Hand-over after the visit to a builder of cluster sputtering tools.

They need a vacuum wafer transfer arm with its drives. It turns and extends to carry wafers between the stations round a central chamber. Volume: 120 a year.

**Wafers.** One at a time, 200 mm, 55 g, touched from below only. Each station raises the wafer on a central lifter 36 mm across.

**Travel.** Station centres lie 470 mm from the chamber's centre, within a 300 degree arc. Fetching a wafer, making a half turn and delivering it may take 4 s, lifters excluded. Placement must repeat within ±0.5 mm. After a power cut the arm must find its position without striking a slot.

**Chamber.** Vacuum of 10⁻⁶ mbar. The arm turns within a clear radius of 280 mm. The wafer's underside travels 82 ±1 mm above the floor. The slots are 230 mm wide and open from 45 to 95 mm above the floor.

**Mounting.** The unit is lowered in from above and seats on the inside of the floor, its drives hanging in air. The opening is 250 x 156 mm. Ten blind M6 threads surround it: two rows of four at 100 mm pitch, 182 mm apart, and one midway at each short side, 300 mm apart. The chamber's centre lies on the opening's short centre line, 35.5 mm from its middle. There is 330 mm free below the floor's inner face. One fitter lifts the unit, so 12 kg at most.

**Host.** It has two outputs for brushed DC motors, 24 V and 1.8 A continuous, and 90 W in all from the 24 V supply, sensors included. It also has 5 V encoder inputs. Its cables end in two size 24-7 round plugs, two eight-way modular plugs and one three-way 4.2 mm plug.

**Cost.** Works cost about 7,000 euros each. There is no budget for tooling.

The designer's answer:

## What the chamber asks of the arm

Payload is trivial; vacuum and room are not. The unit seats on the inside of the floor, so air pushes it off its seat: 0.101 MPa x 286 x 168 mm = 4.9 kN, or 490 N on each M6 bolt.

Stretched out, the arm weighs about 3 N m on its shoulder bearings. The wafer rests on rubber pads and is held by friction. I allow 0.3 g and 150 deg/s with a wafer aboard.

## Choosing the arm and its drives

| Choice | Taken | Rejected, and why |
|---|---|---|
| Arm | two equal links, belts inside | four-link frog-leg: no belts in vacuum, but twice the links and elbows to mill |
| Second motor | beside the axis, on a belt | stacked under the first: 297 + 147 = 444 mm deep, against 330 |
| Shaft seals | coaxial magnetic-fluid stages | lip seals: they rub and wear in vacuum |
| Reducer | strain wave, 50:1 | planetary: 10 arcmin of play is 1.4 mm at 470 mm |
| Making | cut from plate, bar and sheet | castings: they need patterns, and there is no tooling money |

With 200 mm links and the wafer 141 mm beyond the wrist, reach is 141 + 400 sin 75° = 527 mm. Links of 170 mm would end at 469. The elbow's flag sweeps a radius of 250 mm.

## Two shafts, one radius

The inner shaft holds the shoulder pulley, and the outer shaft carries the upper arm. Belts of 38 to 19 teeth at the elbow and 19 to 38 at the wrist keep the blade on a radius. Turning the outer shaft alone extends the arm; turning both rotates it.

The rotation motor sits on the axis and drives through a bellows coupling. The extension motor drives a 3 mm pitch belt, 54 to 81 teeth.

| | Needed | Available |
|---|---|---|
| Rotation torque | about 1.6 N m (1.3 kg at 0.15 m and the rotor's 0.027 kg m² through 50:1, at 28 rad/s²), plus seal drag | 3.2 N m rated, 14 peak |
| Extension torque | about 2.5 N m while the whole arm turns (the same 1.3 kg at 0.15 m and the rotor's 0.06 kg m² through 75:1, at 28 rad/s²), plus seal drag | 4.6 N m rated, behind the belt |
| Coupling | 14 N m peak | 15 N m peak |
| Inner shaft, 10 mm end | 14 N m gives 71 MPa | 420 steel yields at about 200 MPa in shear, even unhardened |
| Drive belt | 3.2 N m / 25.8 mm = 124 N | 180 N |
| Arm belts | 4.6 N m / 30.2 mm = 152 N | 250 N |

The belts are set to 70 and 90 N a strand. At those pulls the slack strands still keep 8 and 14 N.

Either motor's peak torque of 14 N m would overload a belt (14 N m / 30.2 mm = 464 N even on an arm belt), so the host must hold both to 1.8 A.

## Keeping air out

The outer shaft runs in a 6807 and a 6806, 59.5 mm between centres, so 3 N m loads each with about 50 N. The drive belt's two strands pull with 140 N, 20 mm beyond the 6806, and add about 190 N there. A wave washer preloads them with 90 N. Air pressure pushes the shafts the same way with 0.101 x π/4 x 33² = 86 N, so it never relieves the preload.

Both shafts are magnetic 420, because the seals' flux returns through them. The inner stage needs a non-magnetic case, or the outer shaft would short its poles. I estimate that it holds 2 bar, still to be tested.

Each shaft steps down from bearing seat to seal track to thread, so nothing scrapes a track during assembly.

The base plate is 17 mm thick under its pocket. Taken as a strip across the 182 mm between bolt rows, it bends 0.05 mm at 9 MPa. At 10 mm it would bend five times as far. In aluminium it weighs 2.9 kg; in stainless steel it would weigh over 8 and break the mass limit.

## Thin links that pass a slot

The forearm enters the slots, so height is precious. Each link is 19 mm thick with its cover, with 1 mm between them. That leaves only 12.5 mm between the elbow bearings' centres, where 0.01 mm of play becomes 0.27 mm at the wafer. The seats are therefore M6, the axles h6, and the spacers are ground for a light preload.

The blade's fork is 44 mm wide and clears the 36 mm lifter. Three screws pull and three push to level it. Its root is 5 mm thick against sag, 2 mm more than the fork, and the extra ends in a step on top, 10 mm behind the wafer. A step only 0.3 mm behind would meet the wafer's edge, as placing alone may be 0.5 mm out. The longer thin part adds about 0.01 mm of sag.

Each arm belt has a roller on an eccentric, reached through a port in the cover. The ports also let the links pump out. Screws in the arm's blind holes are vented.

## Materials and processes at 120 a year

| Pieces | Material | Process and what it asks |
|---|---|---|
| Base plate, links, pedestal, cheeks, raised plate, sensor carrier, extension vane, blade | 6061 | milled; few set-ups, corner radii for the cutter |
| Pulleys | 6061 | turned, grooves milled |
| Shafts | 420 stainless | turned, then seats and tracks ground in one setting |
| Turned pieces in vacuum, housing sleeve | 304 | turned; the sulphur in 303 would outgas |
| Turned pieces in air, motor adapter | 303 | turned or milled |
| Covers, sensor post, bracket | 5052 sheet | laser-cut; the bracket is bent |
| Rotation vane, tip flag | 304 sheet | laser-cut |
| Board rails | 6061 flat bar | sawn, drilled in a jig |

Actuators, bearings, belts, seal stages, sensors, coupling and connectors are bought. Both axes use the same actuator, which helps the cost aim. No brakes are needed, since the axes are upright.

## Finding home, and the wiring

The extension sensor rides on the inner shaft and reads a fin on the outer one, so it sees the angle between them at any rotation. Its lead passes a slip ring. Both vanes block their beams on one side of home only, so the host knows which way to move. It draws the arm in first and turns it afterwards.

The rotation sensor hangs on a carrier that slides 2.75 mm each way to set its depth. Clips keep the sensor leads off belt and vanes. The motor cables run to a bracket with both round receptacles. A board behind its front wall holds the small connectors.

## Assembly and service

1. Build shafts, seals and bearings into their housing as a cartridge; bolt it to the plate and leak-test.
2. Fit the pedestal and main pulley, and thread the drive belt through the pedestal's window. Then add vanes, slip ring, coupling and cheeks.
3. Lower in the extension motor and slide its adapter to tension the belt. Add the sensor carrier, then the raised plate with the rotation motor.
4. Fit the upper arm, its pulleys and belt, then the forearm and blade.
5. Fit the bracket, tie the cables and lay in the main O-ring.

The shoulder pulley covers the upper arm's screws, so it has two M4 threads for a puller.

## Check against the brief

| Target | Verdict |
|---|---|
| 470 mm, 300° | met: 527 mm, 330° |
| 4 s transfer | about 3.7 s by calculation (0.5 out empty, 0.7 in, 1.3 turning, 0.7 out, 0.5 in empty); this and the pads' grip at 0.3 g to be tested |
| ±0.5 mm | to be tested; one encoder count is 2π x 470 / 200,000 = 0.015 mm |
| Position after a power cut | met by the two one-sided vanes |
| 280 mm radius | met: 250 mm |
| Wafer at 82 ±1 mm | met when folded: 81.8 mm, set by the jack screws; sag at full reach to be tested |
| Slot, 230 mm wide, 45 to 95 mm high | met: the wafer has 15 mm each side; forearm and blade lie between 53 and 83 mm, sag to be tested |
| Lifter, 36 mm | met: 4 mm clear each side |
| Touched from below only | met: the wafer lies on three pads, and its edge is 10 mm clear of the blade's rear step, against 0.5 mm of placing error |
| Opening, 250 x 156 mm | met with the arm turned to within 65° of home, 1.5 mm clear at the raised plate; turned further, the rotation vane reaches 46.5 mm from the axis, against 42.5 to the edge; a cable loop is pressed in a few millimetres while passing |
| 330 mm depth | met: 297 mm |
| 12 kg | met: 10.3 kg |
| 90 W at 24 V | met without the encoders: 2 x 43.2 + 2.4 = 88.8 W; their 2 x 5 V x 0.2 A = 2 W would make it 90.8 W if the host's 5 V comes from the same supply. The buyer must be asked; if so, the motors must be held to 1.75 A |
| M6 threads, host's plugs | met: ten 7 mm holes to match; two 24-7 receptacles, two eight-way jacks, one 4.2 mm header |
| 10⁻⁶ mbar | to be tested |
| 7,000 euros | not costed: prices of bought parts and machining times must be added up before release; served by no tooling, one actuator type, and belts with two links |

Weak spots, the first three still open:
- Rubber belts in vacuum may outgas and wear; steel straps would be cleaner, and must replace them if a pump-down or running test fails.
- The pedestal's wall thins to 1 mm beside its upper bore. Its stiffness under the belt's 140 N has to be worked out, or the pedestal made wider than 59 mm.
- The cheeks' screws sit at one end of the foot, so peak motor torque loads one M4 with about 2 kN. At 1.8 A it is 2 kN x 3.2 / 14 = 0.46 kN. A preload that keeps the foot down at the peak has to be worked out, or the toe made longer.
- The sensor's carrier, axle and retainer are much metal for one thin post.

design.py (build123d, millimetres) builds the pieces and their assembly, and ends with product, the parts list, where each made piece names the folder of its shop programs. Its other words: bodies: what moves as one, the first standing still; joins: how the copies of a body hold; joints: a tree, each at 0 in the pose drawn; couples: gears, screws, belts and cables; cables: drawn only; order: each copy with the way it comes from, and how far; show: about six seconds of the product at work; stands: false if it is held, hung or bolted down; mounted: what a wall, door or bench holds; part_of: the larger machine; in_place: wound, tied or threaded where it sits; yearly: how many are made in a year; spec: the ratings, loads, sizes and flows of such a product; drives: what moves each axis; tools: tool points with their payload; unit: two parts of one bought reducer or screw; tolerances: datums, sizes and fits that matter, by piece. Part 1 of 3:

FILE: design.py
"""Flange-mounted vacuum wafer transfer arm with two axes, rotation and extension."""
import math
from collections import namedtuple

from build123d import *


# ---- Threads: pitch, clearance hole, socket head's diameter, key
PITCH = {2: 0.4, 2.5: 0.45, 3: 0.5, 4: 0.7, 5: 0.8, 6: 1}
CLEAR = {2: 2.4, 2.5: 2.9, 3: 3.4, 4: 4.5, 5: 5.5}
HEAD = {2: 3.8, 2.5: 4.5, 3: 5.5, 4: 7, 5: 8.5}
BUTTON = {4: 7.6, 5: 9.5, 6: 10.5}  # ISO 7380 head
KEY = {2: 1.5, 2.5: 2, 3: 2.5, 4: 3, 5: 4}
SINK = 2.24  # ISO 10642 head, in thread diameters
POINT = 140  # drill point
LEAD = 0.3  # lead-in chamfer
SLIP, PRESS = 0.04, 0.01  # clearance of a pilot, taken off the shaft; interference of a bearing's seat
DOWEL, DOWEL_FIT = 4, 0.02  # a dowel's holes are reamed this much under where it is pressed, and over where it slips
TIGHT, EASY, DOWEL_DRILL = DOWEL - DOWEL_FIT, DOWEL + DOWEL_FIT, 3.85


def ring_of(d, count, start=0):
    return [(d / 2 * math.cos(math.radians(start + 360 * k / count)), d / 2 * math.sin(math.radians(start + 360 * k / count))) for k in range(count)]


def corners(x, y, at=(0, 0)):
    return [(at[0] + i * x, at[1] + j * y) for i in (-1, 1) for j in (-1, 1)]


# ---- Base plate. The main axis is x = y = 0
PLATE_L, PLATE_W, PLATE_R, PLATE_Y, PLATE_TOP = 312, 194, 6, -35.5, 83
PLATE_T = 22
RIM_HOLE, RIM_PITCH, RIM_ROW = 7, 100, 91  # ten M6 bolts into the chamber floor
RIM_HOLES = [(k * RIM_PITCH, PLATE_Y + j * RIM_ROW) for k in (-1.5, -0.5, 0.5, 1.5) for j in (-1, 1)] + [(k * RIM_PITCH, PLATE_Y) for k in (-1.5, 1.5)]
BOLT_SEAT, BOLT_SEAT_R, BOLT_SEAT_DEEP = 13, 6, 8  # an ISO 4762 M6 head on its washer lies under the vacuum face, out of the elbow's way
GROOVE_L, GROOVE_W, GROOVE_R, GROOVE_WIDE, GROOVE_DEEP, CORD = 286, 168, 8, 4.4, 2.7, 3.5  # ISO 3601 ring, its cord as stretched by 3 %; 23 % squeeze
POCKET_L, POCKET_W, POCKET_R, POCKET_DEEP, POCKET_BLEND = 249, 154, 12, 5, 3
FLOOR = PLATE_TOP - POCKET_DEEP
PLATE_THREAD, DOWEL_DEEP = 8.5, 6  # all blind: the plate is a vacuum wall
FOOT = 10  # thickness of all but the bracket that is bolted to the pocket's floor

# ---- Toothed belts, GT profile, 9 wide. The grooves are as wide as the teeth, so the meshes have no play
Belt = namedtuple("Belt", "pitch land back tooth tooth_w gap deep")  # land and back count from the pitch line; gap and deep are the pulley's groove
GT3 = Belt(3, 0.38, 0.9, 1.14, 1.78, 1.8, 1.2)  # drive belt: 180 N working pull, set to 70 N a strand
GT5 = Belt(5, 0.57, 1.3, 1.93, 3, 3, 2)  # arm belts: 250 N working pull, set to 90 N a strand
BELT_W, TOOTH_FACE, BELT_FLANGE = 9, 9.8, 4
MOTOR_TEETH, MAIN_TEETH, BIG_TEETH, SMALL_TEETH = 54, 81, 38, 19


def pitch_r(teeth, belt):
    return teeth * belt.pitch / (2 * math.pi)


def tip_d(teeth, belt):
    return round(2 * (pitch_r(teeth, belt) - belt.land), 2)


MOTOR_D, MAIN_D, BIG_D, SMALL_D = tip_d(MOTOR_TEETH, GT3), tip_d(MAIN_TEETH, GT3), tip_d(BIG_TEETH, GT5), tip_d(SMALL_TEETH, GT5)

# ---- Actuator, size 14 strain wave servo; z = 0 is its mounting face
ACT_D, ACT_PILOT, ACT_PCD, ACT_SHAFT, ACT_SHAFT_L, ACT_FLAT, ACT_RATIO = 50, 30, 41, 12, 26, 5, 50
ACT_GEAR, ACT_FLANGE, ACT_NECK, ACT_YOKE, ACT_RING, ACT_TOP = 59.5, 62, 66, 100, 122, 147  # heights of the seams
ACT_MOTOR_D, ACT_CAP_D, ACT_BOLTS, ACT_BRUSH_Z, ACT_BRUSH_R, ACT_BRUSH_D = 37.3, 31.5, 43, 109, 23, 10
ACT_CAP_SCREW_R, ACT_SCALLOP, ACT_CABLE_Z, ACT_LEADS = 12.5, 3.5, 136, 45
SHORT_X, SHORT_TURN = -80.7, 225  # the centres of a 122-tooth belt, which wraps the main pulley by 198 degrees

# ---- Coaxial feedthrough
HOUSING_Z, HOUSING_TOP, HOUSING_D, HOUSING_PILOT, HOUSING_FLANGE = 58.5, 125, 58, 52, 77  # the outer shaft's flange runs close under it and shields its bearing
HOUSING_BOLTS, CAP_BOLTS, CAP_T, LIP_D = ring_of(69, 6, 30), ring_of(50, 4, 45), 4, 38.5
CAP_GAP = 0.2  # bearing, sleeve and seal stand proud of the housing, so the cap always clamps them
SEAT_RING, SEAT_GROOVE_W, SEAT_GROOVE_DEEP, SEAT_CORD = 55, 3.4, 1.9, 2.5
SEAT_GROOVE_D = SEAT_RING + SEAT_GROOVE_W
ROOT_BEARING, MAIN_BEARING = (35, 47, 7), (30, 42, 7)  # 6807 and 6806 carry the outer shaft
SHOULDER_BEARING, SMALL_BEARING, TENSION_BEARING = (15, 24, 5), (12, 21, 5), (15, 28, 7)  # 6802 and 6801 carry the inner shaft; 6902
SMALL_SEAT, AXLE_BORE = SMALL_BEARING[1] - PRESS, SMALL_BEARING[0] + DOWEL_FIT
ROOT_BEARING_Z, MAIN_BEARING_Z, SHOULDER_BEARING_Z, TOP_BEARING_Z = HOUSING_Z, HOUSING_TOP - MAIN_BEARING[2], 54, 151
WAVE_BORE, WAVE_D, WAVE_T, WAVE_H = 39.2, 46.6, 0.6, 2.2  # wave washer, 3.9 high when free: it preloads 6807 and 6806 with 90 N
# Both shafts step down from bearing seat to seal track to thread, so no ring or thread touches a track or a seal on its way in
OUTER_TRACK, INNER_TRACK, INNER_BODY, INNER_COLLAR = 33, 14, 13, 17.5
OUTER_SEAL_L, INNER_SEAL_L, SEAL_GAP, SLEEVE_L = 24, 18, 0.05, 4
SEAL_PLAY = 0.01  # a stage's magnet pulls it to one side of its ground bore, so it fits as closely as a bearing's ring
CASE_BORE, CASE_END = 20, 1.5  # a non-magnetic case keeps the inner seal's poles off the magnetic outer shaft: 1 T at the lands, which holds 2 bar
OUTER_SEAL_Z, INNER_SEAL_Z = MAIN_BEARING_Z - SLEEVE_L - OUTER_SEAL_L, SHOULDER_BEARING_Z + SHOULDER_BEARING[2]
OUTER_TOP, OUTER_BORE, OUTER_FLANGE, OUTER_FLANGE_T, OUTER_SPIGOT, OUTER_NOSE = 158, 18, 51, 8, 30, 38
ROOT_PCD, NOSE = 43, 14.5
HEX, HEX_TIGHT = 10, 0.02  # the fixed pulley is pressed onto the elbow axle's hexagon
ROOT_BOLTS, ROOT_PIN = ring_of(ROOT_PCD, 6), (0, ROOT_PCD / 2)
INNER_Z, INNER_END, INNER_TOP, INNER_END_D = 41, 172.5, 196, 10
TAPER_D, TAPER_L, TAPER_RATIO, TAPER_TIGHT = 14, 11.5, 10, 0.03  # the shoulder pulley is drawn up its 1:10 taper to the collar, and then holds 25 N m by friction
HUB_KEY_W, HUB_KEY_L, HUB_KEY_Z, HUB_KEY_FLOOR, HUB_KEY_TOP = 3, 8, 5.5, 5.6, 8.7  # DIN 6885; floor and top count from the axis
KEY_W, KEY_L, KEY_Z, KEY_IN, KEY_OUT = 4, 12, 135.5, 2.5, 1.8  # DIN 6885, a small size for the hollow shaft
KEY_SEAT, KEY_SCREW_Z = KEY_W - DOWEL_FIT, -4.5  # a set screw on the key takes the pulley's backlash out
TEETH_Z, MAIN_FLANGE = 136.5, 81
COUPLING_Z, COUPLING_D, COUPLING_L, COUPLING_HUB, LOCK_NUT_T = 182.5, 40, 44, 13, 9

# ---- Stand, raised plate and the idle third station, whose carrier and axle hold the sensor post
DECK_Z, DECK_T, DECK_X, DECK_W, DECK_CUT = 228, 5, (-25.5, 110.5), 82, 12.5
DECK_TOP = DECK_Z + DECK_T
STATION_X, STATION_D, SLOT_L, SLOT_W, SLOT_ROW = 77, 44, 12.5, 5.1, 26
GUIDE_PINS, GUIDE_PIN = corners(SLOT_ROW, SLOT_ROW, (STATION_X, 0)), 5
CARRIER_X, CARRIER_CUT, IDLER_X, WELL_D, WELL_DEEP, RETAINER_D, RETAINER_T = (32.5, 108.5), 8, 78.5, 24, 2.5, 18.5, 4.5
CARRIER_T, RIB_T, RIB_X, RIB_W, RIB_R, CARRIER_SLIDE = 5, 7, (42, 98), 40, 6, 5.5  # the slide sets the home sensor's depth on its vane
CARRIER_Z = DECK_Z - CARRIER_T
CHEEK_T, CHEEK_Y, CHEEK_X, CHEEK_TOE, CHEEK_PAD, CHEEK_NECK = 10, 33.5, (40, 82), 104, (9, 26), (115, 136)
CHEEK_BOLTS, CHEEK_PIN, DECK_BOLT_X, DECK_PIN_X, CLAMP_X = (90.5, 99), 48, 21, 13.5, 40.5
AXLE_D, STEM_D, RETAINER_HOLE, RETAINER_HOLES = 16, 10, 2, ring_of(14.2, 2, 90)
IDLER_Z, IDLER_FLAT_L = 176, 25

# ---- Pedestal of the short actuator
PEDESTAL_TOP, PEDESTAL_W, PEDESTAL_Y = 157, 59, (-38, 30)
PEDESTAL_BORE, PEDESTAL_WELL, PEDESTAL_THREAD = 57, 48, 9.5  # the bore clears the belt's back over the adapter's whole slide
BELT_SLOT_Z, BELT_SLOT_Y, BELT_SLOT_R, PEDESTAL_BOLTS = (134, 149), -33, 3.5, ring_of(38, 4, 45)
ADAPTER_W, ADAPTER_T, ADAPTER_CUT, ADAPTER_BOLTS = 60, 5, 7, corners(23, 23)
ADAPTER_SPIGOT, ADAPTER_SLIDE = 2, 3  # the adapter slides on its slots and tightens the drive belt
ADAPTER_BOSS = PEDESTAL_BORE - ADAPTER_SLIDE - 0.2
SHORT_Z = PEDESTAL_TOP + ADAPTER_T
HUB_D, HUB_L, SET_SCREW_Z, MOTOR_FLANGE = 26, 8, TOOTH_FACE + 4, 53  # motor pulley

# ---- Home sensors
# The extension sensor rides on the inner shaft and its vane on the outer, so it reads the angle between them, whatever the rotation.
# The host first draws the arm in to that vane's edge, and only then turns it to the edge of the rotation vane.
VANE_T, VANE_PLAY, VANE_1_Z, VANE_2_Z = 2, 0.2, TEETH_Z + TOOTH_FACE, 163.5
VANE_R, VANE_HUB, VANE_EDGE, VANE_FLAT = 46.5, 14, 8, 5.1  # rotation vane
FIN_R, FIN_T, FIN_H, FIN_ARC, VANE_PIN = 31, 1.5, 8, 90, (0, 25)  # extension vane
FORK_ANGLE, FORK_TAB, FORK_EARS, LEAD_HOLE = 270, 3, [(-4, 6.5), (4, 6.5)], 4  # extension sensor
RING_D, RING_HUB, RING_HUB_L, RING_CORE, RING_L, RING_TAB_X, RING_TAB_Z, RING_TAB_T = 40, 18, 4.5, 14, 9, 31, 7, 1  # slip ring of its lead
SENSOR_X, SENSOR_Z, SENSOR_EARS, SENSOR_T = 55, VANE_2_Z + VANE_T / 2, 9.5, 6
POST_T, POST_R, POST_X, POST_Z, POST_BOLT_Z = 3, 2, (26, 50, 62, 86), (150, 175, 184, 200), (182, 194)
CLIP_X, CLIP_Z, CLIP_ARM, CLIP_T, HOME_SLEEVE = 72, 185, 9, 1, 5  # a P-clip on each cheek keeps the sensors' leads off belt and vanes

# ---- Arm; in a link z = 0 is its closed face
LINK, ROOT_R, TIP_R, UPPER_Z = 200, 39, 28, 50
LINK_T, COVER_T, CEILING, RIM, SCREW_LINE, LINK_GAP = 16.5, 2.5, 3.5, 6.5, 4, 1
FORE_Z = UPPER_Z - LINK_T - COVER_T - LINK_GAP
SWING, PARK = 75, 5  # the link swings so far each way from folded; it is parked so far past folded, with the blade under the plate
ARM_TEETH_Z, HUB_FLANGE, HUB_SPIGOT, HUB_PCD = -5, 40, 25, 33
BELT_TIMING = -2.6  # degrees by which the small pulleys' grooves are turned, so that the straight strand meshes at both ends
HUB_BOLTS, ELBOW_BOLTS = (ring_of(HUB_PCD, 4, 45 + turn) for turn in (0, 2 * PARK - BELT_TIMING))  # the pulleys' holes time the belts
BLADE_BOLTS, WRIST_BOLTS, JACK_SCREWS = (ring_of(HUB_PCD, 3, 90 + turn) for turn in (0, -PARK, 180))  # three screws pull and three push, to level the blade
ROLLER_X, ROLLER_Y, THROW, ROLLER_ROOM, BOSS_D, BOSS_Z = -100, 13, 3.5, 18, 10, -6  # the tensioner sets the 550 belt's path from 548.5 to 552.1
TENSIONER = (ROLLER_X + THROW, ROLLER_Y)
ELBOW_SEAT, WRIST_SEAT, SPACER_L = -5, -6.5, 7.5  # where the first bearing lies
ELBOW_HEAD_D, ELBOW_HEAD_T, DOME_D, DOME_T, DOME_R, SOCKET_DEEP = 23.5, 1.5, 18, 4, 3, 3.5
SOCKET_FLATS = 10.15  # takes an ISO 2936 key of 10, with corners milled to R1
WRIST_HEAD_D, WRIST_HEAD_T, WRIST_PAD, END_BORE, END_SEAT, END_THREAD, END_WASHER_T = 20, 2, 26, 17, -9.5, 10.5, 2
SHOULDER_HUB, SHOULDER_RECESS, SHOULDER_WASHER_T = 23, 18.5, 3
PULLER_THREADS = ring_of(30, 2)  # M4: a bridge puller draws the shoulder pulley off its taper, which frees the root screws
FLAG_W, FLAG_T, FLAG_X, FLAG_SCREW_X, FLAG_PLAY = 5, 2, (-250, -215), -224.5, 0.4
BLADE_T, BLADE_ROOT, BLADE_W, BLADE_L, FORK_W, WAFER_Y = 3, 22, 76, 164, 44, -141  # a 200 mm wafer lies clear of the forearm's end
HEEL_T, HEEL_R, LEVEL_GAP = 2, 110, 0.5  # the root is thicker, and its step stays 10 clear of the wafer's edge
PADS, PAD_D, PAD_H, PAD_STEM = [(0, -70), (-30, -159), (30, -159)], 6, 0.8, 3
TAPER = math.asin((ROOT_R - TIP_R) / LINK)


def rim_point(x, side):
    """The place of a screw in a link's rim, abreast of x."""
    r = ROOT_R + (ROOT_R - TIP_R) * x / LINK - SCREW_LINE
    return (x - r * math.sin(TAPER), side * r * math.cos(TAPER))


COVER_BOLTS = [rim_point(x, s) for x in (-8, -68, -132, -192) for s in (-1, 1)] + [(ROOT_R - SCREW_LINE, 0)]

# ---- Connector bracket and its board
SHEET, BEND = 2, 2
BRACKET_TOP, BRACKET_FRONT, BRACKET_REAR, BRACKET_HALF, SIDE_REAR, SIDE_TOP = 268, -101, -30.5, 58.5, -50.5, 267
LID_HALF, LID_FRONT, LID_SKIRT, TOE_HALF, TOE_FRONT = 56, -95, 14, 73, -94.7
BRACKET_BOLTS, FOOT_HOLE = corners(67.5, 14, (0, -72.5)), 5
WINDOW = (-32, 32, -95, -79.3)
FRONT_WINDOWS = [(-14.5, 4, 236, 258), (-21, 21, 137, 197)]
SOCKETS, SOCKET_FLANGE, SOCKET_HOLES, SOCKET_BARREL, SOCKET_H, SOCKET_CUTOUT = [(-31, -53.7), (31, -53.7)], 44.5, 34.9, 38.1, 19, 35.5  # MS3102, shell 24
SOCKET_REAR, SKIRT_BOLT = 34.9, (-58, 258.5)  # a screw through each side and skirt carries the top when a plug is pushed on
RAIL_X, RAIL_T, RAIL_W, RAIL_Z, RAIL_FRONT, RAIL_REAR = 32.5, 5, 19, (121, 263), (128, 257), (139, 244)
BOARD_W, BOARD_T, BOARD_Z = 76, 1.6, (132, 264)
BOARD_Y = BRACKET_FRONT + SHEET + RAIL_W + BOARD_T
JACK_X, JACK_W, JACK_H, JACK_L, HEADER_X, MOUTH_Z = (1.3, 21.5), 16, 14.6, 18, -21.8, 269  # 8P8C jacks, 4.2 mm header
PLUG_X, PLUG_Z = 14, (175, 205)


# ---- Features
def outline(profile):
    """The (r, z) corners of a turned section from its (diameter, z) or (diameter, z, chamfer) corners."""
    points = []
    for k, (d, z, *c) in enumerate(profile):
        for e, w, *_ in (profile[k - 1], profile[(k + 1) % len(profile)]) if c else ():
            run = math.hypot((e - d) / 2, w - z)
            points.append((d / 2 + (e - d) / 2 * c[0] / run, z + (w - z) * c[0] / run))
        points += [] if c else [(d / 2, z)]
    return points


def section(profile):
    with BuildSketch(Plane.XZ) as sketch:
        Polygon(*outline(profile), align=None)
    return sketch.sketch


def turned(profile):
    with BuildPart() as part:
        revolve(section(profile), Axis.Z)
    return part.part


def tube(bore, outside, z0, z1, edge=LEAD):
    return [(bore, z0, edge), (outside, z0, edge), (outside, z1, edge), (bore, z1, edge)]


def cone(d):
    return d / 2 / math.tan(math.radians(POINT / 2))


def drilled(d, thread):
    """How deep the tap drill goes at its full diameter."""
    return thread + 2 * PITCH[d]


class TappedHole(BasePartObject):
    def __init__(self, d, thread):
        core, deep = d - PITCH[d], drilled(d, thread)
        super().__init__(turned([(0, 0), (d, 0), (d, -thread), (core, -thread), (core, -deep), (0, -deep - cone(core))]), mode=Mode.SUBTRACT)


class DowelHole(BasePartObject):
    def __init__(self, d, deep):
        super().__init__(turned([(0, 0), (d, 0), (d, -deep), (DOWEL_DRILL, -deep), (DOWEL_DRILL, -deep - 1), (0, -deep - 1 - cone(DOWEL_DRILL))]), mode=Mode.SUBTRACT)


class PilotHole(BasePartObject):
    def __init__(self, d, deep):
        super().__init__(turned([(0, 0), (d + 2 * LEAD, 0), (d, -LEAD), (d, -deep), (0, -deep)]), mode=Mode.SUBTRACT)


def below(z):
    return Plane((0, 0, z), x_dir=(1, 0, 0), z_dir=(0, 0, -1))


def from_below(points, z):
    return [Location((x, y, z), (180, 0, 0)) for x, y in points]


def at_height(points, z):
    return [Location((x, y, z)) for x, y in points]


def radial(angle, r, z):
    """A place on a cylinder, its z pointing outward."""
    return Location((0, 0, z), (0, 0, angle)) * Location((r, 0, 0), (0, 90, 0))


def cut_corners(x0, x1, width, left, right):
    half = width / 2
    points = [(x0 + left, -half), (x1 - right, -half), (x1, right - half), (x1, half - right), (x1 - right, half), (x0 + left, half)]
    return points + ([(x0, half - left), (x0, left - half)] if left else [])


def tooth_gaps(teeth, belt, z):
    """The grooves of a pulley, sketched at height z."""
    half, tip = belt.gap / 2, belt.deep - belt.gap / 2
    with BuildSketch(mode=Mode.PRIVATE) as gap:
        with BuildLine():
            ThreePointArc((-tip, half), (-belt.deep, 0), (-tip, -half))
            RadiusArc((-tip, half), (0, half + tip), -tip)
            RadiusArc((-tip, -half), (0, -half - tip), tip)
            Polyline((0, half + tip), (tip, half + tip), (tip, -half - tip), (0, -half - tip))
        make_face()
    with BuildSketch(Plane.XY.offset(z)) as gaps:
        with PolarLocations(tip_d(teeth, belt) / 2, teeth):
            add(gap.sketch)
    return gaps.sketch


def hexagon(flats, z):
    with BuildSketch(Plane.XY.offset(z)) as sketch:
        RegularPolygon(flats / 2, 6, major_radius=False)
    return sketch.sketch


def round_hexagon(z):
    """What is milled off a shaft's end to leave its hexagon."""
    with BuildSketch(Plane.XY.offset(z)) as sketch:
        Circle(HEX)
        RegularPolygon((HEX + HEX_TIGHT) / 2, 6, major_radius=False, mode=Mode.SUBTRACT)
    return sketch.sketch


def keyway(length, width, floor, z):
    with BuildSketch(Plane.YZ.offset(floor)) as sketch:
        with Locations((0, z)):
            SlotOverall(length, width, rotation=90)
    return sketch.sketch


# ---- Base plate; z = 0 is the seal face
PLATE_THREADS = (HOUSING_BOLTS + [(x, s * CHEEK_Y) for x in CHEEK_BOLTS for s in (-1, 1)]
                 + [(SHORT_X + x, y) for x, y in PEDESTAL_BOLTS] + BRACKET_BOLTS)
PLATE_DOWELS = [(CHEEK_PIN, s * CHEEK_Y) for s in (-1, 1)]


def bolt_seat(x, y):
    """Length, width and middle of the seat round a rim hole; it runs out through the edge, at a corner through both."""
    i, j = int(x / (1.5 * RIM_PITCH)), round((y - PLATE_Y) / RIM_ROW)
    return BOLT_SEAT * (1 + abs(i)), BOLT_SEAT * (1 + abs(j)), (x + i * BOLT_SEAT / 2, y + j * BOLT_SEAT / 2)


BOLT_SEATS = [bolt_seat(*at) for at in RIM_HOLES]


def make_base_plate():
    with BuildPart() as plate:
        with BuildSketch():
            with Locations((0, PLATE_Y)):
                RectangleRounded(PLATE_L, PLATE_W, PLATE_R)
        extrude(amount=-PLATE_T)
        with BuildSketch():
            with Locations((0, PLATE_Y)):
                RectangleRounded(POCKET_L, POCKET_W, POCKET_R)
        extrude(amount=-POCKET_DEEP, mode=Mode.SUBTRACT)
        fillet(plate.edges().filter_by_position(Axis.Z, -POCKET_DEEP, -POCKET_DEEP), POCKET_BLEND)
        with BuildSketch():  # main O-ring groove
            with Locations((0, PLATE_Y)):
                RectangleRounded(GROOVE_L + GROOVE_WIDE, GROOVE_W + GROOVE_WIDE, GROOVE_R + GROOVE_WIDE / 2)
                RectangleRounded(GROOVE_L - GROOVE_WIDE, GROOVE_W - GROOVE_WIDE, GROOVE_R - GROOVE_WIDE / 2, mode=Mode.SUBTRACT)
        extrude(amount=-GROOVE_DEEP, mode=Mode.SUBTRACT)
        with BuildSketch(Plane.XY.offset(-POCKET_DEEP)):  # groove under the feedthrough's flange
            Circle((SEAT_GROOVE_D + SEAT_GROOVE_W) / 2)
            Circle((SEAT_GROOVE_D - SEAT_GROOVE_W) / 2, mode=Mode.SUBTRACT)
        extrude(amount=-SEAT_GROOVE_DEEP, mode=Mode.SUBTRACT)
        with Locations((0, 0, -POCKET_DEEP)):
            PilotHole(HOUSING_PILOT, PLATE_T)
        with Locations(*RIM_HOLES):
            Hole(RIM_HOLE / 2)
        with BuildSketch(Plane.XY.offset(-PLATE_T)):
            for length, width, at in BOLT_SEATS:
                with Locations(at):
                    RectangleRounded(length, width, BOLT_SEAT_R)
        extrude(amount=BOLT_SEAT_DEEP, mode=Mode.SUBTRACT)
        with Locations(*at_height(PLATE_THREADS, -POCKET_DEEP)):
            TappedHole(4, PLATE_THREAD)
        with Locations(*at_height(PLATE_DOWELS, -POCKET_DEEP)):
            DowelHole(TIGHT, DOWEL_DEEP)
    return plate.part


# ---- Feedthrough
HOUSING_L, HOUSING_SEAT, CAP_THREAD = HOUSING_TOP - CAP_GAP - HOUSING_Z, FLOOR - HOUSING_Z, 7
ROOT_BORE, ROOT_DEEP = ROOT_BEARING[1] + DOWEL_FIT, ROOT_BEARING[2] + WAVE_H  # the 6807's outer ring slides here, under its wave washer
SEAL_FLOOR = OUTER_SEAL_Z - HOUSING_Z
HOUSING = [(ROOT_BORE, 0, 0.5), (HOUSING_PILOT - SLIP, 0, 0.5), (HOUSING_PILOT - SLIP, HOUSING_SEAT), (HOUSING_FLANGE, HOUSING_SEAT, 0.5),
           (HOUSING_FLANGE, HOUSING_SEAT + FOOT, 0.5), (HOUSING_D, HOUSING_SEAT + FOOT), (HOUSING_D, HOUSING_L, 0.5),
           (MAIN_BEARING[1], HOUSING_L, 0.5), (MAIN_BEARING[1], SEAL_FLOOR), (LIP_D, SEAL_FLOOR), (LIP_D, ROOT_DEEP), (ROOT_BORE, ROOT_DEEP)]
CAP = tube(LIP_D, HOUSING_D, 0, CAP_T)
SLEEVE = tube(LIP_D - 0.5, MAIN_BEARING[1] - 0.1, 0, SLEEVE_L)
NUT_Z = TOP_BEARING_Z + SMALL_BEARING[2]
NUT_L, NUT_D, NUT_NOSE, NUT_BORE, SPANNER_HOLE, SPANNER_DEEP, SPANNER_Z = VANE_2_Z - NUT_Z, 22, 2.5, 2, 2.5, 2.5, 5
OUTER_RELIEF, INNER_RELIEF, STEM_RELIEF = 27.7, 10.4, 8.4  # DIN 76
PRELOAD_NUT = [(12.5, 0), (NOSE, 0), (NOSE, NUT_NOSE), (NUT_D, NUT_NOSE, 0.5), (NUT_D, NUT_L, 0.5), (12, NUT_L), (12, NUT_BORE), (12.5, NUT_BORE)]
BEARING_SPACER = tube(SMALL_BEARING[0] + 0.1, NOSE, 0, SPACER_L, 0.2)  # ground to suit its hub's shoulder, for a light preload


def make_seal_housing():
    with BuildPart() as housing:
        revolve(section(HOUSING), Axis.Z)
        with Locations(*at_height(HOUSING_BOLTS, HOUSING_SEAT + FOOT)):
            Hole(CLEAR[4] / 2, FOOT)
        with Locations(*at_height(CAP_BOLTS, HOUSING_L)):
            TappedHole(3, CAP_THREAD)
    return housing.part


def make_housing_cap():
    with BuildPart() as cap:
        revolve(section(CAP), Axis.Z)
        with Locations(*CAP_BOLTS):
            Hole(CLEAR[3] / 2)
    return cap.part


def make_housing_sleeve():
    return turned(SLEEVE)


def make_preload_nut():
    """It sets the inner shaft's bearings; the shaft nut then jams the vane against it."""
    with BuildPart() as nut:
        revolve(section(PRELOAD_NUT), Axis.Z)
        with Locations(*[radial(a, NUT_D / 2, SPANNER_Z) for a in (0, 180)]):  # for a hook spanner
            Hole(SPANNER_HOLE / 2, SPANNER_DEEP)
    return nut.part


def make_bearing_spacer():
    return turned(BEARING_SPACER)


# The outer shaft's z = 0 is the face that carries the upper arm.
OUTER_L, OUTER_THREAD, OUTER_SEAT, OUTER_SHOULDER = OUTER_TOP - UPPER_Z, 146 - UPPER_Z, ROOT_BEARING_Z - UPPER_Z, MAIN_BEARING_Z - UPPER_Z
OUTER_TRACK_Z, PULLEY_SEAT_Z = OUTER_SEAT + ROOT_BEARING[2], OUTER_SHOULDER + MAIN_BEARING[2]
OUTER_LOW, OUTER_HIGH = INNER_SEAL_Z + INNER_SEAL_L - UPPER_Z, TOP_BEARING_Z - UPPER_Z
ROOT_SEAT, MAIN_SEAT, PULLEY_SEAT, SEAL_SEAT = ROOT_BEARING[0] + PRESS, MAIN_BEARING[0] + PRESS, MAIN_BEARING[0] - SLIP, SHOULDER_BEARING[1] - PRESS
# The lock nut clamps vane, pulley and the 6806's inner ring against the shoulder; none of its force passes the balls.
OUTER_SHAFT = [(SEAL_SEAT, -3, 0.5), (OUTER_SPIGOT - SLIP, -3, 0.5), (OUTER_SPIGOT - SLIP, 0), (OUTER_FLANGE, 0, 0.5), (OUTER_FLANGE, OUTER_FLANGE_T, 0.5),
               (OUTER_NOSE, OUTER_FLANGE_T), (OUTER_NOSE, OUTER_SEAT), (ROOT_SEAT, OUTER_SEAT), (ROOT_SEAT, OUTER_TRACK_Z, LEAD), (OUTER_TRACK, OUTER_TRACK_Z),
               (OUTER_TRACK, OUTER_SHOULDER, 0.5), (MAIN_SEAT, OUTER_SHOULDER), (MAIN_SEAT, PULLEY_SEAT_Z), (PULLEY_SEAT, PULLEY_SEAT_Z), (PULLEY_SEAT, OUTER_THREAD - 3),
               (OUTER_RELIEF, OUTER_THREAD - 3), (OUTER_RELIEF, OUTER_THREAD), (30, OUTER_THREAD), (30, OUTER_L, 1), (SMALL_SEAT, OUTER_L, 0.5), (SMALL_SEAT, OUTER_HIGH),
               (OUTER_BORE, OUTER_HIGH), (OUTER_BORE, OUTER_LOW), (SEAL_SEAT, OUTER_LOW)]


def make_outer_shaft():
    with BuildPart() as shaft:
        revolve(section(OUTER_SHAFT), Axis.Z)
        with Locations(*at_height(ROOT_BOLTS, OUTER_FLANGE_T)):
            Hole(3 / 2, OUTER_FLANGE_T)
        with Locations((*ROOT_PIN, OUTER_FLANGE_T)):
            Hole(TIGHT / 2, OUTER_FLANGE_T)
        extrude(keyway(KEY_L, KEY_SEAT, MAIN_BEARING[0] / 2 - KEY_IN, KEY_Z - UPPER_Z), KEY_W, mode=Mode.SUBTRACT)
    return shaft.part


def taper_d(z):
    return TAPER_D + z / TAPER_RATIO


# The inner shaft's z = 0 is its end in the vacuum.
INNER_SEAT, INNER_TRACK_Z, INNER_BODY_Z = SHOULDER_BEARING_Z - INNER_Z, INNER_SEAL_Z - INNER_Z, INNER_SEAL_Z + INNER_SEAL_L + 1 - INNER_Z
TOP_SEAT_Z, INNER_THREAD, INNER_FLAT_Z = TOP_BEARING_Z - 0.3 - INNER_Z, NUT_Z + NUT_BORE - 0.5 - INNER_Z, VANE_2_Z - 0.5 - INNER_Z
INNER_STEP, INNER_L, SHOULDER_SEAT = INNER_END - INNER_Z, INNER_TOP - INNER_Z, SHOULDER_BEARING[0] + PRESS / 2  # the seat is k5
INNER_SHAFT = [(0, 0), (TAPER_D, 0, 0.5), (taper_d(TAPER_L), TAPER_L), (INNER_COLLAR, TAPER_L), (INNER_COLLAR, INNER_SEAT), (SHOULDER_SEAT, INNER_SEAT),
               (SHOULDER_SEAT, INNER_TRACK_Z, LEAD), (INNER_TRACK, INNER_TRACK_Z), (INNER_TRACK, INNER_BODY_Z), (INNER_BODY, INNER_BODY_Z + 2), (INNER_BODY, TOP_SEAT_Z),
               (12, TOP_SEAT_Z), (12, INNER_THREAD - 2), (INNER_RELIEF, INNER_THREAD - 2), (INNER_RELIEF, INNER_THREAD), (12, INNER_THREAD), (12, INNER_STEP, 0.7),
               (INNER_END_D, INNER_STEP), (INNER_END_D, INNER_L, 0.5), (0, INNER_L)]


def make_inner_shaft():
    with BuildPart() as shaft:
        revolve(section(INNER_SHAFT), Axis.Z)
        extrude(keyway(HUB_KEY_L, HUB_KEY_W - DOWEL_FIT, HUB_KEY_FLOOR, HUB_KEY_Z), HUB_KEY_W, mode=Mode.SUBTRACT)
        with Locations((VANE_FLAT, 0, INNER_FLAT_Z)):  # the flat that clocks the rotation vane
            Box(INNER_BODY, INNER_BODY, INNER_L, align=(Align.MIN, Align.CENTER, Align.MIN), mode=Mode.SUBTRACT)
        with Locations(below(0)):
            TappedHole(6, END_THREAD)
    return shaft.part


# ---- Air-side pulleys, their z = 0 at the lower edge of the teeth, and the home vanes
MAIN_NOSE, MAIN_NOSE_D, MAIN_NECK, MAIN_HUB = HOUSING_TOP - TEETH_Z, 33.5, 37, 40
MAIN_PULLEY = [(30, MAIN_NOSE, LEAD), (MAIN_NOSE_D, MAIN_NOSE, LEAD), (MAIN_NOSE_D, MAIN_NOSE + 1), (MAIN_NECK, MAIN_NOSE + 1, LEAD), (MAIN_NECK, -7), (MAIN_HUB, -7, LEAD),
               (MAIN_HUB, -2), (MAIN_FLANGE, -2, LEAD), (MAIN_FLANGE, 0), (MAIN_D, 0), (MAIN_D, TOOTH_FACE), (30, TOOTH_FACE, LEAD)]
MOTOR_PULLEY = [(ACT_SHAFT, 0, LEAD), (MOTOR_D, 0), (MOTOR_D, TOOTH_FACE), (MOTOR_FLANGE, TOOTH_FACE), (MOTOR_FLANGE, TOOTH_FACE + 1, LEAD), (HUB_D, TOOTH_FACE + 1),
                (HUB_D, TOOTH_FACE + HUB_L, 0.5), (ACT_SHAFT, TOOTH_FACE + HUB_L, LEAD)]
SET_SCREWS = (0, 90)


def make_main_pulley():
    with BuildPart() as pulley:
        revolve(section(MAIN_PULLEY), Axis.Z)
        extrude(tooth_gaps(MAIN_TEETH, GT3, 0), TOOTH_FACE, dir=(0, 0, 1), mode=Mode.SUBTRACT)
        Box(MAIN_BEARING[0] / 2 + KEY_OUT, KEY_W, 4 * TOOTH_FACE, align=(Align.MIN, Align.CENTER, Align.CENTER), mode=Mode.SUBTRACT)
        with Locations(radial(0, MAIN_HUB / 2, KEY_SCREW_Z)):
            Hole(3 / 2, 5)
        with Locations((*VANE_PIN, TOOTH_FACE)):
            DowelHole(TIGHT, DOWEL_DEEP)
    return pulley.part


def make_motor_pulley():
    """Its flange is on the side that is down in use."""
    with BuildPart() as pulley:
        revolve(section(MOTOR_PULLEY), Axis.Z)
        extrude(tooth_gaps(MOTOR_TEETH, GT3, 0), TOOTH_FACE, dir=(0, 0, 1), mode=Mode.SUBTRACT)
        with Locations(*[radial(a, HUB_D / 2, SET_SCREW_Z) for a in SET_SCREWS]):
            Hole(4 / 2, HUB_D / 2 - 2)
    return pulley.part


IDLER_SEAT, IDLER_WELL, IDLER_L = CARRIER_Z - RIB_T - IDLER_Z, DECK_Z - WELL_DEEP - IDLER_Z, DECK_TOP - IDLER_Z
IDLER_AXLE = [(0, 0), (AXLE_D, 0, 0.5), (AXLE_D, IDLER_SEAT, LEAD), (STEM_D - SLIP, IDLER_SEAT), (STEM_D - SLIP, IDLER_WELL - 2.5), (STEM_RELIEF, IDLER_WELL - 2.5),
              (STEM_RELIEF, IDLER_WELL - 0.5), (STEM_D, IDLER_WELL - 0.5), (STEM_D, IDLER_L, 0.7), (0, IDLER_L)]
RETAINER = [(STEM_D, 0), (RETAINER_D, 0, LEAD), (RETAINER_D, RETAINER_T, 0.5), (STEM_D, RETAINER_T)]
POST_FACE = -SENSOR_T / 2


def make_idler_axle():
    with BuildPart() as axle:
        revolve(section(IDLER_AXLE), Axis.Z)
        with Locations((0, POST_FACE)):  # the flat for the sensor post
            Box(AXLE_D, AXLE_D, IDLER_FLAT_L, align=(Align.CENTER, Align.MAX, Align.MIN), mode=Mode.SUBTRACT)
        with Locations(*[Location((0, POST_FACE, z - IDLER_Z), (90, 0, 0)) for z in POST_BOLT_Z]):
            Hole(4 / 2, AXLE_D)
    return axle.part


def make_idler_retainer():
    with BuildPart() as retainer:
        revolve(section(RETAINER), Axis.Z)
        with Locations(*RETAINER_HOLES):  # for a pin spanner
            Hole(RETAINER_HOLE / 2)
    return retainer.part


FIN_START = FORK_ANGLE - PARK - FIN_ARC
FORK = Location((0, 0, 0), (0, 0, FORK_ANGLE)) * Location((FIN_R, 0))
FORK_SCREWS, FORK_LEAD = [tuple((FORK * Location(at)).position)[:2] for at in FORK_EARS], tuple(FORK.position)[:2]


def make_extension_vane():
    """Its disc is the main pulley's second flange. Its fin breaks the beam from folded to full reach, so the host knows which way is in."""
    with BuildPart() as vane:
        Cylinder(MAIN_FLANGE / 2, VANE_T, align=(Align.CENTER, Align.CENTER, Align.MIN))
        with BuildSketch(Plane.XZ.rotated((0, 0, FIN_START))):
            with Locations((FIN_R, VANE_T)):
                Rectangle(FIN_T, FIN_H, align=(Align.CENTER, Align.MIN))
        revolve(axis=Axis.Z, revolution_arc=FIN_ARC)
        Hole((MAIN_BEARING[0] + VANE_PLAY) / 2)
        with Locations(VANE_PIN):
            Hole(EASY / 2)
    return vane.part


def make_rotation_vane():
    """Nearly half of its rim breaks the beam, so the host knows on which side of home it is. It carries the extension sensor."""
    with BuildPart() as vane:
        with BuildSketch():
            Circle(VANE_R)
            for turn in (-VANE_EDGE, 0):
                Rectangle(3 * VANE_R, 2 * VANE_R, rotation=turn, align=(Align.CENTER, Align.MIN), mode=Mode.SUBTRACT)
            Circle(VANE_HUB)
        extrude(amount=VANE_T)
        with BuildSketch():  # the bore takes the shaft's flat
            Circle((SMALL_BEARING[0] + VANE_PLAY) / 2)
            with Locations((VANE_FLAT + VANE_PLAY / 2, 0)):
                Rectangle(VANE_HUB, VANE_HUB, align=(Align.MIN, Align.CENTER), mode=Mode.SUBTRACT)
        extrude(amount=VANE_T, mode=Mode.SUBTRACT)
        with Locations(FORK_LEAD):
            Hole(LEAD_HOLE / 2)
        with Locations(*FORK_SCREWS):
            Hole(3 / 2)
    return vane.part


POST = [(POST_X[i], POST_Z[j] - SENSOR_Z) for i, j in ((1, 0), (2, 0), (2, 1), (3, 1), (3, 3), (2, 3), (1, 2), (0, 2), (0, 1), (1, 1))]
POST_BOLTS = [(IDLER_X, z - SENSOR_Z) for z in POST_BOLT_Z]
POST_THREADS = [(SENSOR_X, -SENSOR_EARS), (SENSOR_X, SENSOR_EARS), (RING_TAB_X, INNER_END + RING_TAB_Z - SENSOR_Z)]


def make_sensor_post():
    """It lies flat: y is its height over the beam. Its leg carries the home sensor, and its finger holds the slip ring's stator."""
    with BuildPart() as post:
        with BuildSketch() as side:
            Polygon(*POST, align=None)
            fillet(side.vertices(), POST_R)
        extrude(amount=POST_T)
        with Locations(*POST_BOLTS):
            Hole(CLEAR[4] / 2)
        with Locations(*POST_THREADS):
            Hole(3 / 2)
    return post.part


# ---- Stand
CHEEK_H, CHEEK_LEDGE, CHEEK_THREAD = DECK_Z - FLOOR, CARRIER_Z - FLOOR, 10.5
CHEEK = [(CHEEK_X[0], 0), (CHEEK_TOE, 0), (CHEEK_TOE, FOOT), (CHEEK_X[1], FOOT), (CHEEK_X[1], CHEEK_LEDGE), (CHEEK_PAD[1], CHEEK_LEDGE),
         (CHEEK_PAD[1], CHEEK_H), (CHEEK_PAD[0], CHEEK_H), (CHEEK_PAD[0], CHEEK_NECK[1]), (CHEEK_X[0], CHEEK_NECK[0])]
CHEEK_BLENDS = {3: 4.5, 5: 3.5, 9: 10}  # corner: radius


def make_cheek():
    """It lies flat: y is its height."""
    with BuildPart() as cheek:
        with BuildSketch(Plane.XY.offset(-CHEEK_T / 2)) as side:
            Polygon(*CHEEK, align=None)
            for corner, r in CHEEK_BLENDS.items():
                fillet(side.vertices().sort_by_distance((*CHEEK[corner], 0))[0], r)
        extrude(amount=CHEEK_T)
        with Locations(*[Location((x, FOOT, 0), (-90, 0, 0)) for x in CHEEK_BOLTS]):
            Hole(CLEAR[4] / 2, FOOT)
        with Locations(Location((DECK_BOLT_X, CHEEK_H, 0), (-90, 0, 0)), Location((CLAMP_X, CHEEK_LEDGE, 0), (-90, 0, 0))):
            TappedHole(4, CHEEK_THREAD)
        with Locations(Location((DECK_PIN_X, CHEEK_H, 0), (-90, 0, 0))):
            DowelHole(TIGHT, DOWEL_DEEP + 1)
        with Locations(Location((CHEEK_PIN, 0, 0), (90, 0, 0))):
            DowelHole(EASY, DOWEL_DEEP + 1)
        with Locations((CLIP_X, CLIP_Z - FLOOR)):
            Hole(4 / 2)
    return cheek.part


def pair(x):
    return [(x, -CHEEK_Y), (x, CHEEK_Y)]


DECK = cut_corners(*DECK_X, DECK_W, DECK_CUT, DECK_CUT)
CARRIER = cut_corners(*CARRIER_X, DECK_W, 0, CARRIER_CUT)
ADAPTER = cut_corners(-ADAPTER_W / 2, ADAPTER_W / 2, ADAPTER_W, ADAPTER_CUT, ADAPTER_CUT)
TALL_BOLTS, SHORT_BOLTS = ring_of(ACT_PCD, 4, 45), ring_of(ACT_PCD, 4, 45 + SHORT_TURN)


def make_raised_plate():
    with BuildPart() as plate:
        with BuildSketch():
            Polygon(*DECK, align=None)
            with Locations((STATION_X, 0)):
                Circle(STATION_D / 2, mode=Mode.SUBTRACT)
            with Locations(*GUIDE_PINS):
                SlotOverall(SLOT_L, SLOT_W, mode=Mode.SUBTRACT)
        extrude(amount=DECK_T)
        with Locations((0, 0, DECK_T)):
            PilotHole(ACT_PILOT, DECK_T)
        with Locations(*pair(DECK_BOLT_X), *pair(CLAMP_X)):
            Hole(CLEAR[4] / 2)
        with Locations(*pair(DECK_PIN_X)):
            Hole(EASY / 2)
        with Locations(*from_below(TALL_BOLTS, 0)):
            CounterSinkHole(CLEAR[4] / 2, SINK * 4 / 2, counter_sink_angle=90)
    return plate.part


def make_idler_carrier():
    with BuildPart() as carrier:
        with BuildSketch():
            Polygon(*CARRIER, align=None)
            with Locations(*pair(CLAMP_X)):
                SlotCenterToCenter(CARRIER_SLIDE, CLEAR[4], mode=Mode.SUBTRACT)
        extrude(amount=CARRIER_T)
        with BuildSketch():
            with Locations((sum(RIB_X) / 2, 0)):
                RectangleRounded(RIB_X[1] - RIB_X[0], RIB_W, RIB_R)
        extrude(amount=-RIB_T)
        with Locations((IDLER_X, 0, CARRIER_T)):
            CounterBoreHole(STEM_D / 2, WELL_D / 2, WELL_DEEP)
        with Locations(*GUIDE_PINS):
            Hole((GUIDE_PIN - DOWEL_FIT) / 2)
    return carrier.part


PEDESTAL_H = PEDESTAL_TOP - FLOOR


def make_pedestal():
    with BuildPart() as pedestal:
        with Locations((0, PEDESTAL_Y[0])):
            Box(PEDESTAL_W, PEDESTAL_Y[1] - PEDESTAL_Y[0], PEDESTAL_H, align=(Align.CENTER, Align.MIN, Align.MIN))
        with Locations((0, 0, PEDESTAL_H)):
            PilotHole(PEDESTAL_BORE, PEDESTAL_TOP - BELT_SLOT_Z[0])
            Hole(PEDESTAL_WELL / 2, PEDESTAL_H - FOOT)
        with BuildSketch(Plane.YZ):  # the belt's window faces the main axis; the far half and the front wall stay whole
            with Locations((BELT_SLOT_Y, BELT_SLOT_Z[0] - FLOOR)):
                RectangleRounded(2 * PEDESTAL_W, BELT_SLOT_Z[1] - BELT_SLOT_Z[0], BELT_SLOT_R, align=Align.MIN)
        extrude(amount=PEDESTAL_W, mode=Mode.SUBTRACT)
        with Locations(*PEDESTAL_BOLTS):
            Hole(CLEAR[4] / 2)
        with Locations(*at_height(ADAPTER_BOLTS, PEDESTAL_H)):
            TappedHole(4, PEDESTAL_THREAD)
    return pedestal.part


def make_motor_adapter():
    with BuildPart() as adapter:
        with BuildSketch():
            Polygon(*ADAPTER, align=None)
            with Locations(*ADAPTER_BOLTS):
                SlotCenterToCenter(ADAPTER_SLIDE, CLEAR[4], mode=Mode.SUBTRACT)
        extrude(amount=ADAPTER_T)
        with BuildSketch():
            Circle(ADAPTER_BOSS / 2)
        extrude(amount=-ADAPTER_SPIGOT)
        with Locations((0, 0, ADAPTER_T)):
            PilotHole(ACT_PILOT, ADAPTER_T + ADAPTER_SPIGOT)
        with Locations(*from_below(SHORT_BOLTS, -ADAPTER_SPIGOT)):
            CounterSinkHole(CLEAR[4] / 2, SINK * 4 / 2, counter_sink_angle=90)
    return adapter.part


# ---- Links
COVER_THREAD, FLAG_THREAD, WRIST_PAD_Z, WRIST_HEAD_SEAT = 6.5, 5, WRIST_SEAT + 1, WRIST_HEAD_D + 0.4


def link_outline(z, inset=0):
    big, small, s, c = ROOT_R - inset, TIP_R - inset, math.sin(TAPER), math.cos(TAPER)
    with BuildSketch(Plane.XY.offset(z)) as sketch:
        with BuildLine():
            root = ThreePointArc((-big * s, -big * c), (big, 0), (-big * s, big * c))
            tip = ThreePointArc((-LINK - small * s, small * c), (-LINK - small, 0), (-LINK - small * s, -small * c))
            Line(root @ 1, tip @ 0)
            Line(tip @ 1, root @ 0)
        make_face()
    return sketch.sketch


def link_shell():
    """What both links share: the room for the belt, the tensioner's boss and the cover's threads."""
    with BuildPart() as link:
        extrude(link_outline(-LINK_T), LINK_T, dir=(0, 0, 1))
        extrude(link_outline(-LINK_T, RIM), LINK_T - CEILING, dir=(0, 0, 1), mode=Mode.SUBTRACT)
        with Locations((*TENSIONER, -LINK_T)):
            Cylinder(ROLLER_ROOM, LINK_T - CEILING, align=(Align.CENTER, Align.CENTER, Align.MIN), mode=Mode.SUBTRACT)
        with Locations((*TENSIONER, 0)):
            Cylinder(BOSS_D / 2, -BOSS_Z, align=(Align.CENTER, Align.CENTER, Align.MAX))
        with Locations(TENSIONER):
            Hole(4 / 2)
        with Locations(*from_below(COVER_BOLTS, -LINK_T)):
            TappedHole(3, COVER_THREAD)
    return link.part


def make_upper_arm():
    with BuildPart() as arm:
        add(link_shell())
        with Locations((-LINK, 0)):
            Cylinder(NOSE / 2, -ELBOW_SEAT, align=(Align.CENTER, Align.CENTER, Align.MAX))
            PilotHole(AXLE_BORE, -ELBOW_SEAT)
        PilotHole(OUTER_SPIGOT, CEILING)
        with Locations(ROOT_PIN):
            Hole(EASY / 2)
        with Locations(*from_below(ROOT_BOLTS, -CEILING)):
            CounterSinkHole(CLEAR[3] / 2, SINK * 3 / 2, counter_sink_angle=90)
        with BuildSketch():  # seat of the tip flag
            with Locations((sum(FLAG_X) / 2, 0)):
                SlotOverall(FLAG_X[1] - FLAG_X[0] + FLAG_PLAY, FLAG_W + FLAG_PLAY)
        extrude(amount=-FLAG_T, mode=Mode.SUBTRACT)
        with Locations((FLAG_SCREW_X, 0, -FLAG_T)):
            TappedHole(2, FLAG_THREAD)
    return arm.part


def make_forearm():
    with BuildPart() as arm:
        add(link_shell())
        Cylinder(WRIST_PAD / 2, -WRIST_PAD_Z, align=(Align.CENTER, Align.CENTER, Align.MAX))
        Cylinder(NOSE / 2, -WRIST_SEAT, align=(Align.CENTER, Align.CENTER, Align.MAX))
        CounterBoreHole(AXLE_BORE / 2, WRIST_HEAD_SEAT / 2, WRIST_HEAD_T)
        with Locations((-LINK, 0)):
            PilotHole(HUB_SPIGOT, CEILING)
        with Locations(*from_below([(x - LINK, y) for x, y in HUB_BOLTS], -CEILING)):
            CounterSinkHole(CLEAR[3] / 2, SINK * 3 / 2, counter_sink_angle=90)
    return arm.part

COVER_OPENING, TENSIONER_PORT, TIMING_PORT = HUB_FLANGE + 1.5, 16, 8  # through the ports the links are pumped out, and belts and blade are set with the covers on
UPPER_OPENINGS = [((-LINK, 0), COVER_OPENING), (TENSIONER, TENSIONER_PORT)]
FORE_OPENINGS = [((0, 0), COVER_OPENING), (TENSIONER, TENSIONER_PORT), ((-LINK, 0), TIMING_PORT)]


def make_cover(openings):
    with BuildPart() as cover:
        extrude(link_outline(0), COVER_T, dir=(0, 0, 1))
        for at, d in openings:
            with Locations(at):
                Hole(d / 2)
        with Locations(*from_below(COVER_BOLTS, 0)):
            CounterSinkHole(CLEAR[3] / 2, SINK * 3 / 2, counter_sink_angle=90)
    return cover.part


def make_upper_arm_cover():
    return make_cover(UPPER_OPENINGS)


def make_forearm_cover():
    return make_cover(FORE_OPENINGS)


# ---- Arm pulleys, axles and blade, each in its link's coordinates; but for the elbow axle's head
SUN_END, HUB_TEETH_Z, HEX_PILOT = ARM_TEETH_Z - TOOTH_FACE, ARM_TEETH_Z + 0.3, 9.9
HUB_TEETH_END, STACK = HUB_TEETH_Z - TOOTH_FACE, 2 * SMALL_BEARING[2] + SPACER_L
ELBOW_FACE, WRIST_FACE = FORE_Z - UPPER_Z, HEEL_T + BLADE_T + LEVEL_GAP - FORE_Z
SHOULDER_NOSE, FIXED_NOSE, STOP_GROOVE_W, STOP_GROOVE_DEEP, STOP_ARC = INNER_Z + TAPER_L - UPPER_Z, ELBOW_SEAT - STACK - ELBOW_FACE, 5, 4.5, 76.5


def sun_pulley(tip, nose, nose_z, mouth, foot, recess):
    """Its bore is mouth wide at the nose and foot wide at the washer."""
    flange = tip + BELT_FLANGE
    return [(recess, SUN_END, LEAD), (tip, SUN_END), (tip, ARM_TEETH_Z), (flange, ARM_TEETH_Z), (flange, ARM_TEETH_Z + 1), (nose, ARM_TEETH_Z + 1),
            (nose, nose_z), (mouth, nose_z, LEAD), (foot, END_SEAT), (recess, END_SEAT)]


def bearing_pair(seat, top, bottom):
    """The inside of a hub, from its top down: two 6801 seats with a shoulder between them."""
    d, first = SMALL_SEAT, seat - SMALL_BEARING[2]
    return [(d, top, LEAD), (d, first), (OUTER_BORE, first), (OUTER_BORE, first - SPACER_L), (d, first - SPACER_L), (d, bottom, LEAD)]


SHOULDER_BORE = [taper_d(z + UPPER_Z - INNER_Z) - TAPER_TIGHT for z in (SHOULDER_NOSE, END_SEAT)]
SHOULDER_PULLEY = sun_pulley(BIG_D, SHOULDER_HUB, SHOULDER_NOSE, *SHOULDER_BORE, SHOULDER_RECESS)
FIXED_PULLEY = sun_pulley(SMALL_D, NOSE, FIXED_NOSE, HEX_PILOT, HEX_PILOT, END_BORE)
ELBOW_PULLEY = [(HUB_SPIGOT - SLIP, ELBOW_SEAT - STACK, LEAD), (HUB_SPIGOT - SLIP, ELBOW_FACE), (HUB_FLANGE, ELBOW_FACE, LEAD), (HUB_FLANGE, HUB_TEETH_END, LEAD),
                (SMALL_D, HUB_TEETH_END), (SMALL_D, HUB_TEETH_Z)] + bearing_pair(ELBOW_SEAT, HUB_TEETH_Z, ELBOW_SEAT - STACK)
WRIST_PULLEY = [(HUB_SPIGOT - SLIP, WRIST_FACE - 2, LEAD), (HUB_SPIGOT - SLIP, WRIST_FACE), (HUB_FLANGE, WRIST_FACE, LEAD), (HUB_FLANGE, HUB_TEETH_END - 1.2),
                (BIG_D + BELT_FLANGE, HUB_TEETH_END - 1.2), (BIG_D + BELT_FLANGE, HUB_TEETH_END), (BIG_D, HUB_TEETH_END), (BIG_D, HUB_TEETH_Z),
                (WRIST_PAD + 2, HUB_TEETH_Z), (WRIST_PAD + 2, WRIST_SEAT)] + bearing_pair(WRIST_SEAT, WRIST_SEAT, WRIST_FACE - 2)
ELBOW_END, ELBOW_HEX, WRIST_END = ELBOW_FACE + END_SEAT + 0.5, ELBOW_SEAT - STACK + 0.3, WRIST_SEAT - STACK + 0.3
ELBOW_AXLE = [(0, ELBOW_END), (12, ELBOW_END, 0.5), (12, 0), (ELBOW_HEAD_D, 0), (ELBOW_HEAD_D, ELBOW_HEAD_T, 0.5), (DOME_D, ELBOW_HEAD_T),
              (DOME_D, ELBOW_HEAD_T + DOME_T), (0, ELBOW_HEAD_T + DOME_T)]
WRIST_AXLE = [(0, WRIST_END), (12, WRIST_END, 0.5), (12, -WRIST_HEAD_T), (WRIST_HEAD_D, -WRIST_HEAD_T), (WRIST_HEAD_D, 0, LEAD), (0, 0)]
ECCENTRIC_L, ECCENTRIC_FLANGE, ECCENTRIC_SEAT = 8.3, 18, TENSION_BEARING[0] + PRESS / 2  # the seat is k5
ECCENTRIC = [(0, -ECCENTRIC_L), (ECCENTRIC_FLANGE, -ECCENTRIC_L), (ECCENTRIC_FLANGE, 1 - ECCENTRIC_L), (ECCENTRIC_SEAT, 1 - ECCENTRIC_L), (ECCENTRIC_SEAT, 0, 0.2), (0, 0)]


def make_shoulder_pulley():
    with BuildPart() as pulley:
        revolve(section(SHOULDER_PULLEY), Axis.Z)
        extrude(tooth_gaps(BIG_TEETH, GT5, SUN_END), TOOTH_FACE, dir=(0, 0, 1), mode=Mode.SUBTRACT)
        Box(HUB_KEY_TOP, HUB_KEY_W, 4 * TOOTH_FACE, align=(Align.MIN, Align.CENTER, Align.CENTER), mode=Mode.SUBTRACT)
        with BuildSketch(Plane.XY.offset(ARM_TEETH_Z + 1)):  # the arm's dowel runs in this groove and stops the extension 3 degrees past each end of its range
            with BuildLine(mode=Mode.PRIVATE):
                arc = CenterArc((0, 0), ROOT_PCD / 2, 90 + PARK - STOP_ARC, 2 * STOP_ARC)
            SlotArc(arc, STOP_GROOVE_W)
        extrude(amount=STOP_GROOVE_DEEP, dir=(0, 0, -1), mode=Mode.SUBTRACT)
        with Locations(*PULLER_THREADS):
            Hole(4 / 2)
    return pulley.part


def make_fixed_pulley():
    with BuildPart() as pulley:
        revolve(section(FIXED_PULLEY), Axis.Z)
        extrude(tooth_gaps(SMALL_TEETH, GT5, SUN_END), TOOTH_FACE, dir=(0, 0, 1), mode=Mode.SUBTRACT)
        extrude(hexagon(HEX, END_SEAT), FIXED_NOSE - END_SEAT, mode=Mode.SUBTRACT)
    return pulley.part


def make_elbow_pulley():
    with BuildPart() as pulley:
        revolve(section(ELBOW_PULLEY), Axis.Z)
        extrude(tooth_gaps(SMALL_TEETH, GT5, HUB_TEETH_END), TOOTH_FACE, dir=(0, 0, 1), mode=Mode.SUBTRACT)
        with Locations(*ELBOW_BOLTS):
            Hole(3 / 2)
    return pulley.part


def make_wrist_pulley():
    with BuildPart() as pulley:
        revolve(section(WRIST_PULLEY), Axis.Z)
        extrude(tooth_gaps(BIG_TEETH, GT5, HUB_TEETH_END), TOOTH_FACE, dir=(0, 0, 1), mode=Mode.SUBTRACT)
        with Locations(*from_below(WRIST_BOLTS, WRIST_FACE)):
            TappedHole(3, COVER_THREAD)
    return pulley.part


def make_elbow_axle():
    with BuildPart() as axle:
        revolve(section(ELBOW_AXLE), Axis.Z)
        fillet(axle.edges().filter_by(GeomType.CIRCLE).sort_by(Axis.Z)[-1], DOME_R)
        extrude(round_hexagon(ELBOW_END), ELBOW_HEX - ELBOW_END, mode=Mode.SUBTRACT)
        extrude(hexagon(SOCKET_FLATS, ELBOW_HEAD_T + DOME_T), -SOCKET_DEEP, mode=Mode.SUBTRACT)  # a key in here sets the blade's angle
        with Locations(below(ELBOW_END)):
            TappedHole(5, END_THREAD)
    return axle.part


def make_wrist_axle():
    with BuildPart() as axle:
        revolve(section(WRIST_AXLE), Axis.Z)
        with Locations(below(WRIST_END)):
            TappedHole(5, END_THREAD)
    return axle.part


ECCENTRIC_HOLES = [((THROW, 0), 4.3), ((-2.5, 0), 2)]  # for its screw, and for the pin that turns it


def make_eccentric():
    with BuildPart() as eccentric:
        revolve(section(ECCENTRIC), Axis.Z)
        for at, d in ECCENTRIC_HOLES:
            with Locations(at):
                Hole(d / 2)
    return eccentric.part


BLADE_NECK, BLADE_FLARE = -70, -105
BLADE_SIDE = [(BLADE_W / 2, -BLADE_L), (BLADE_W / 2, BLADE_FLARE), (BLADE_ROOT, BLADE_NECK), (BLADE_ROOT, 0)]
BLADE = [(-x, y) for x, y in BLADE_SIDE[::-1]] + BLADE_SIDE
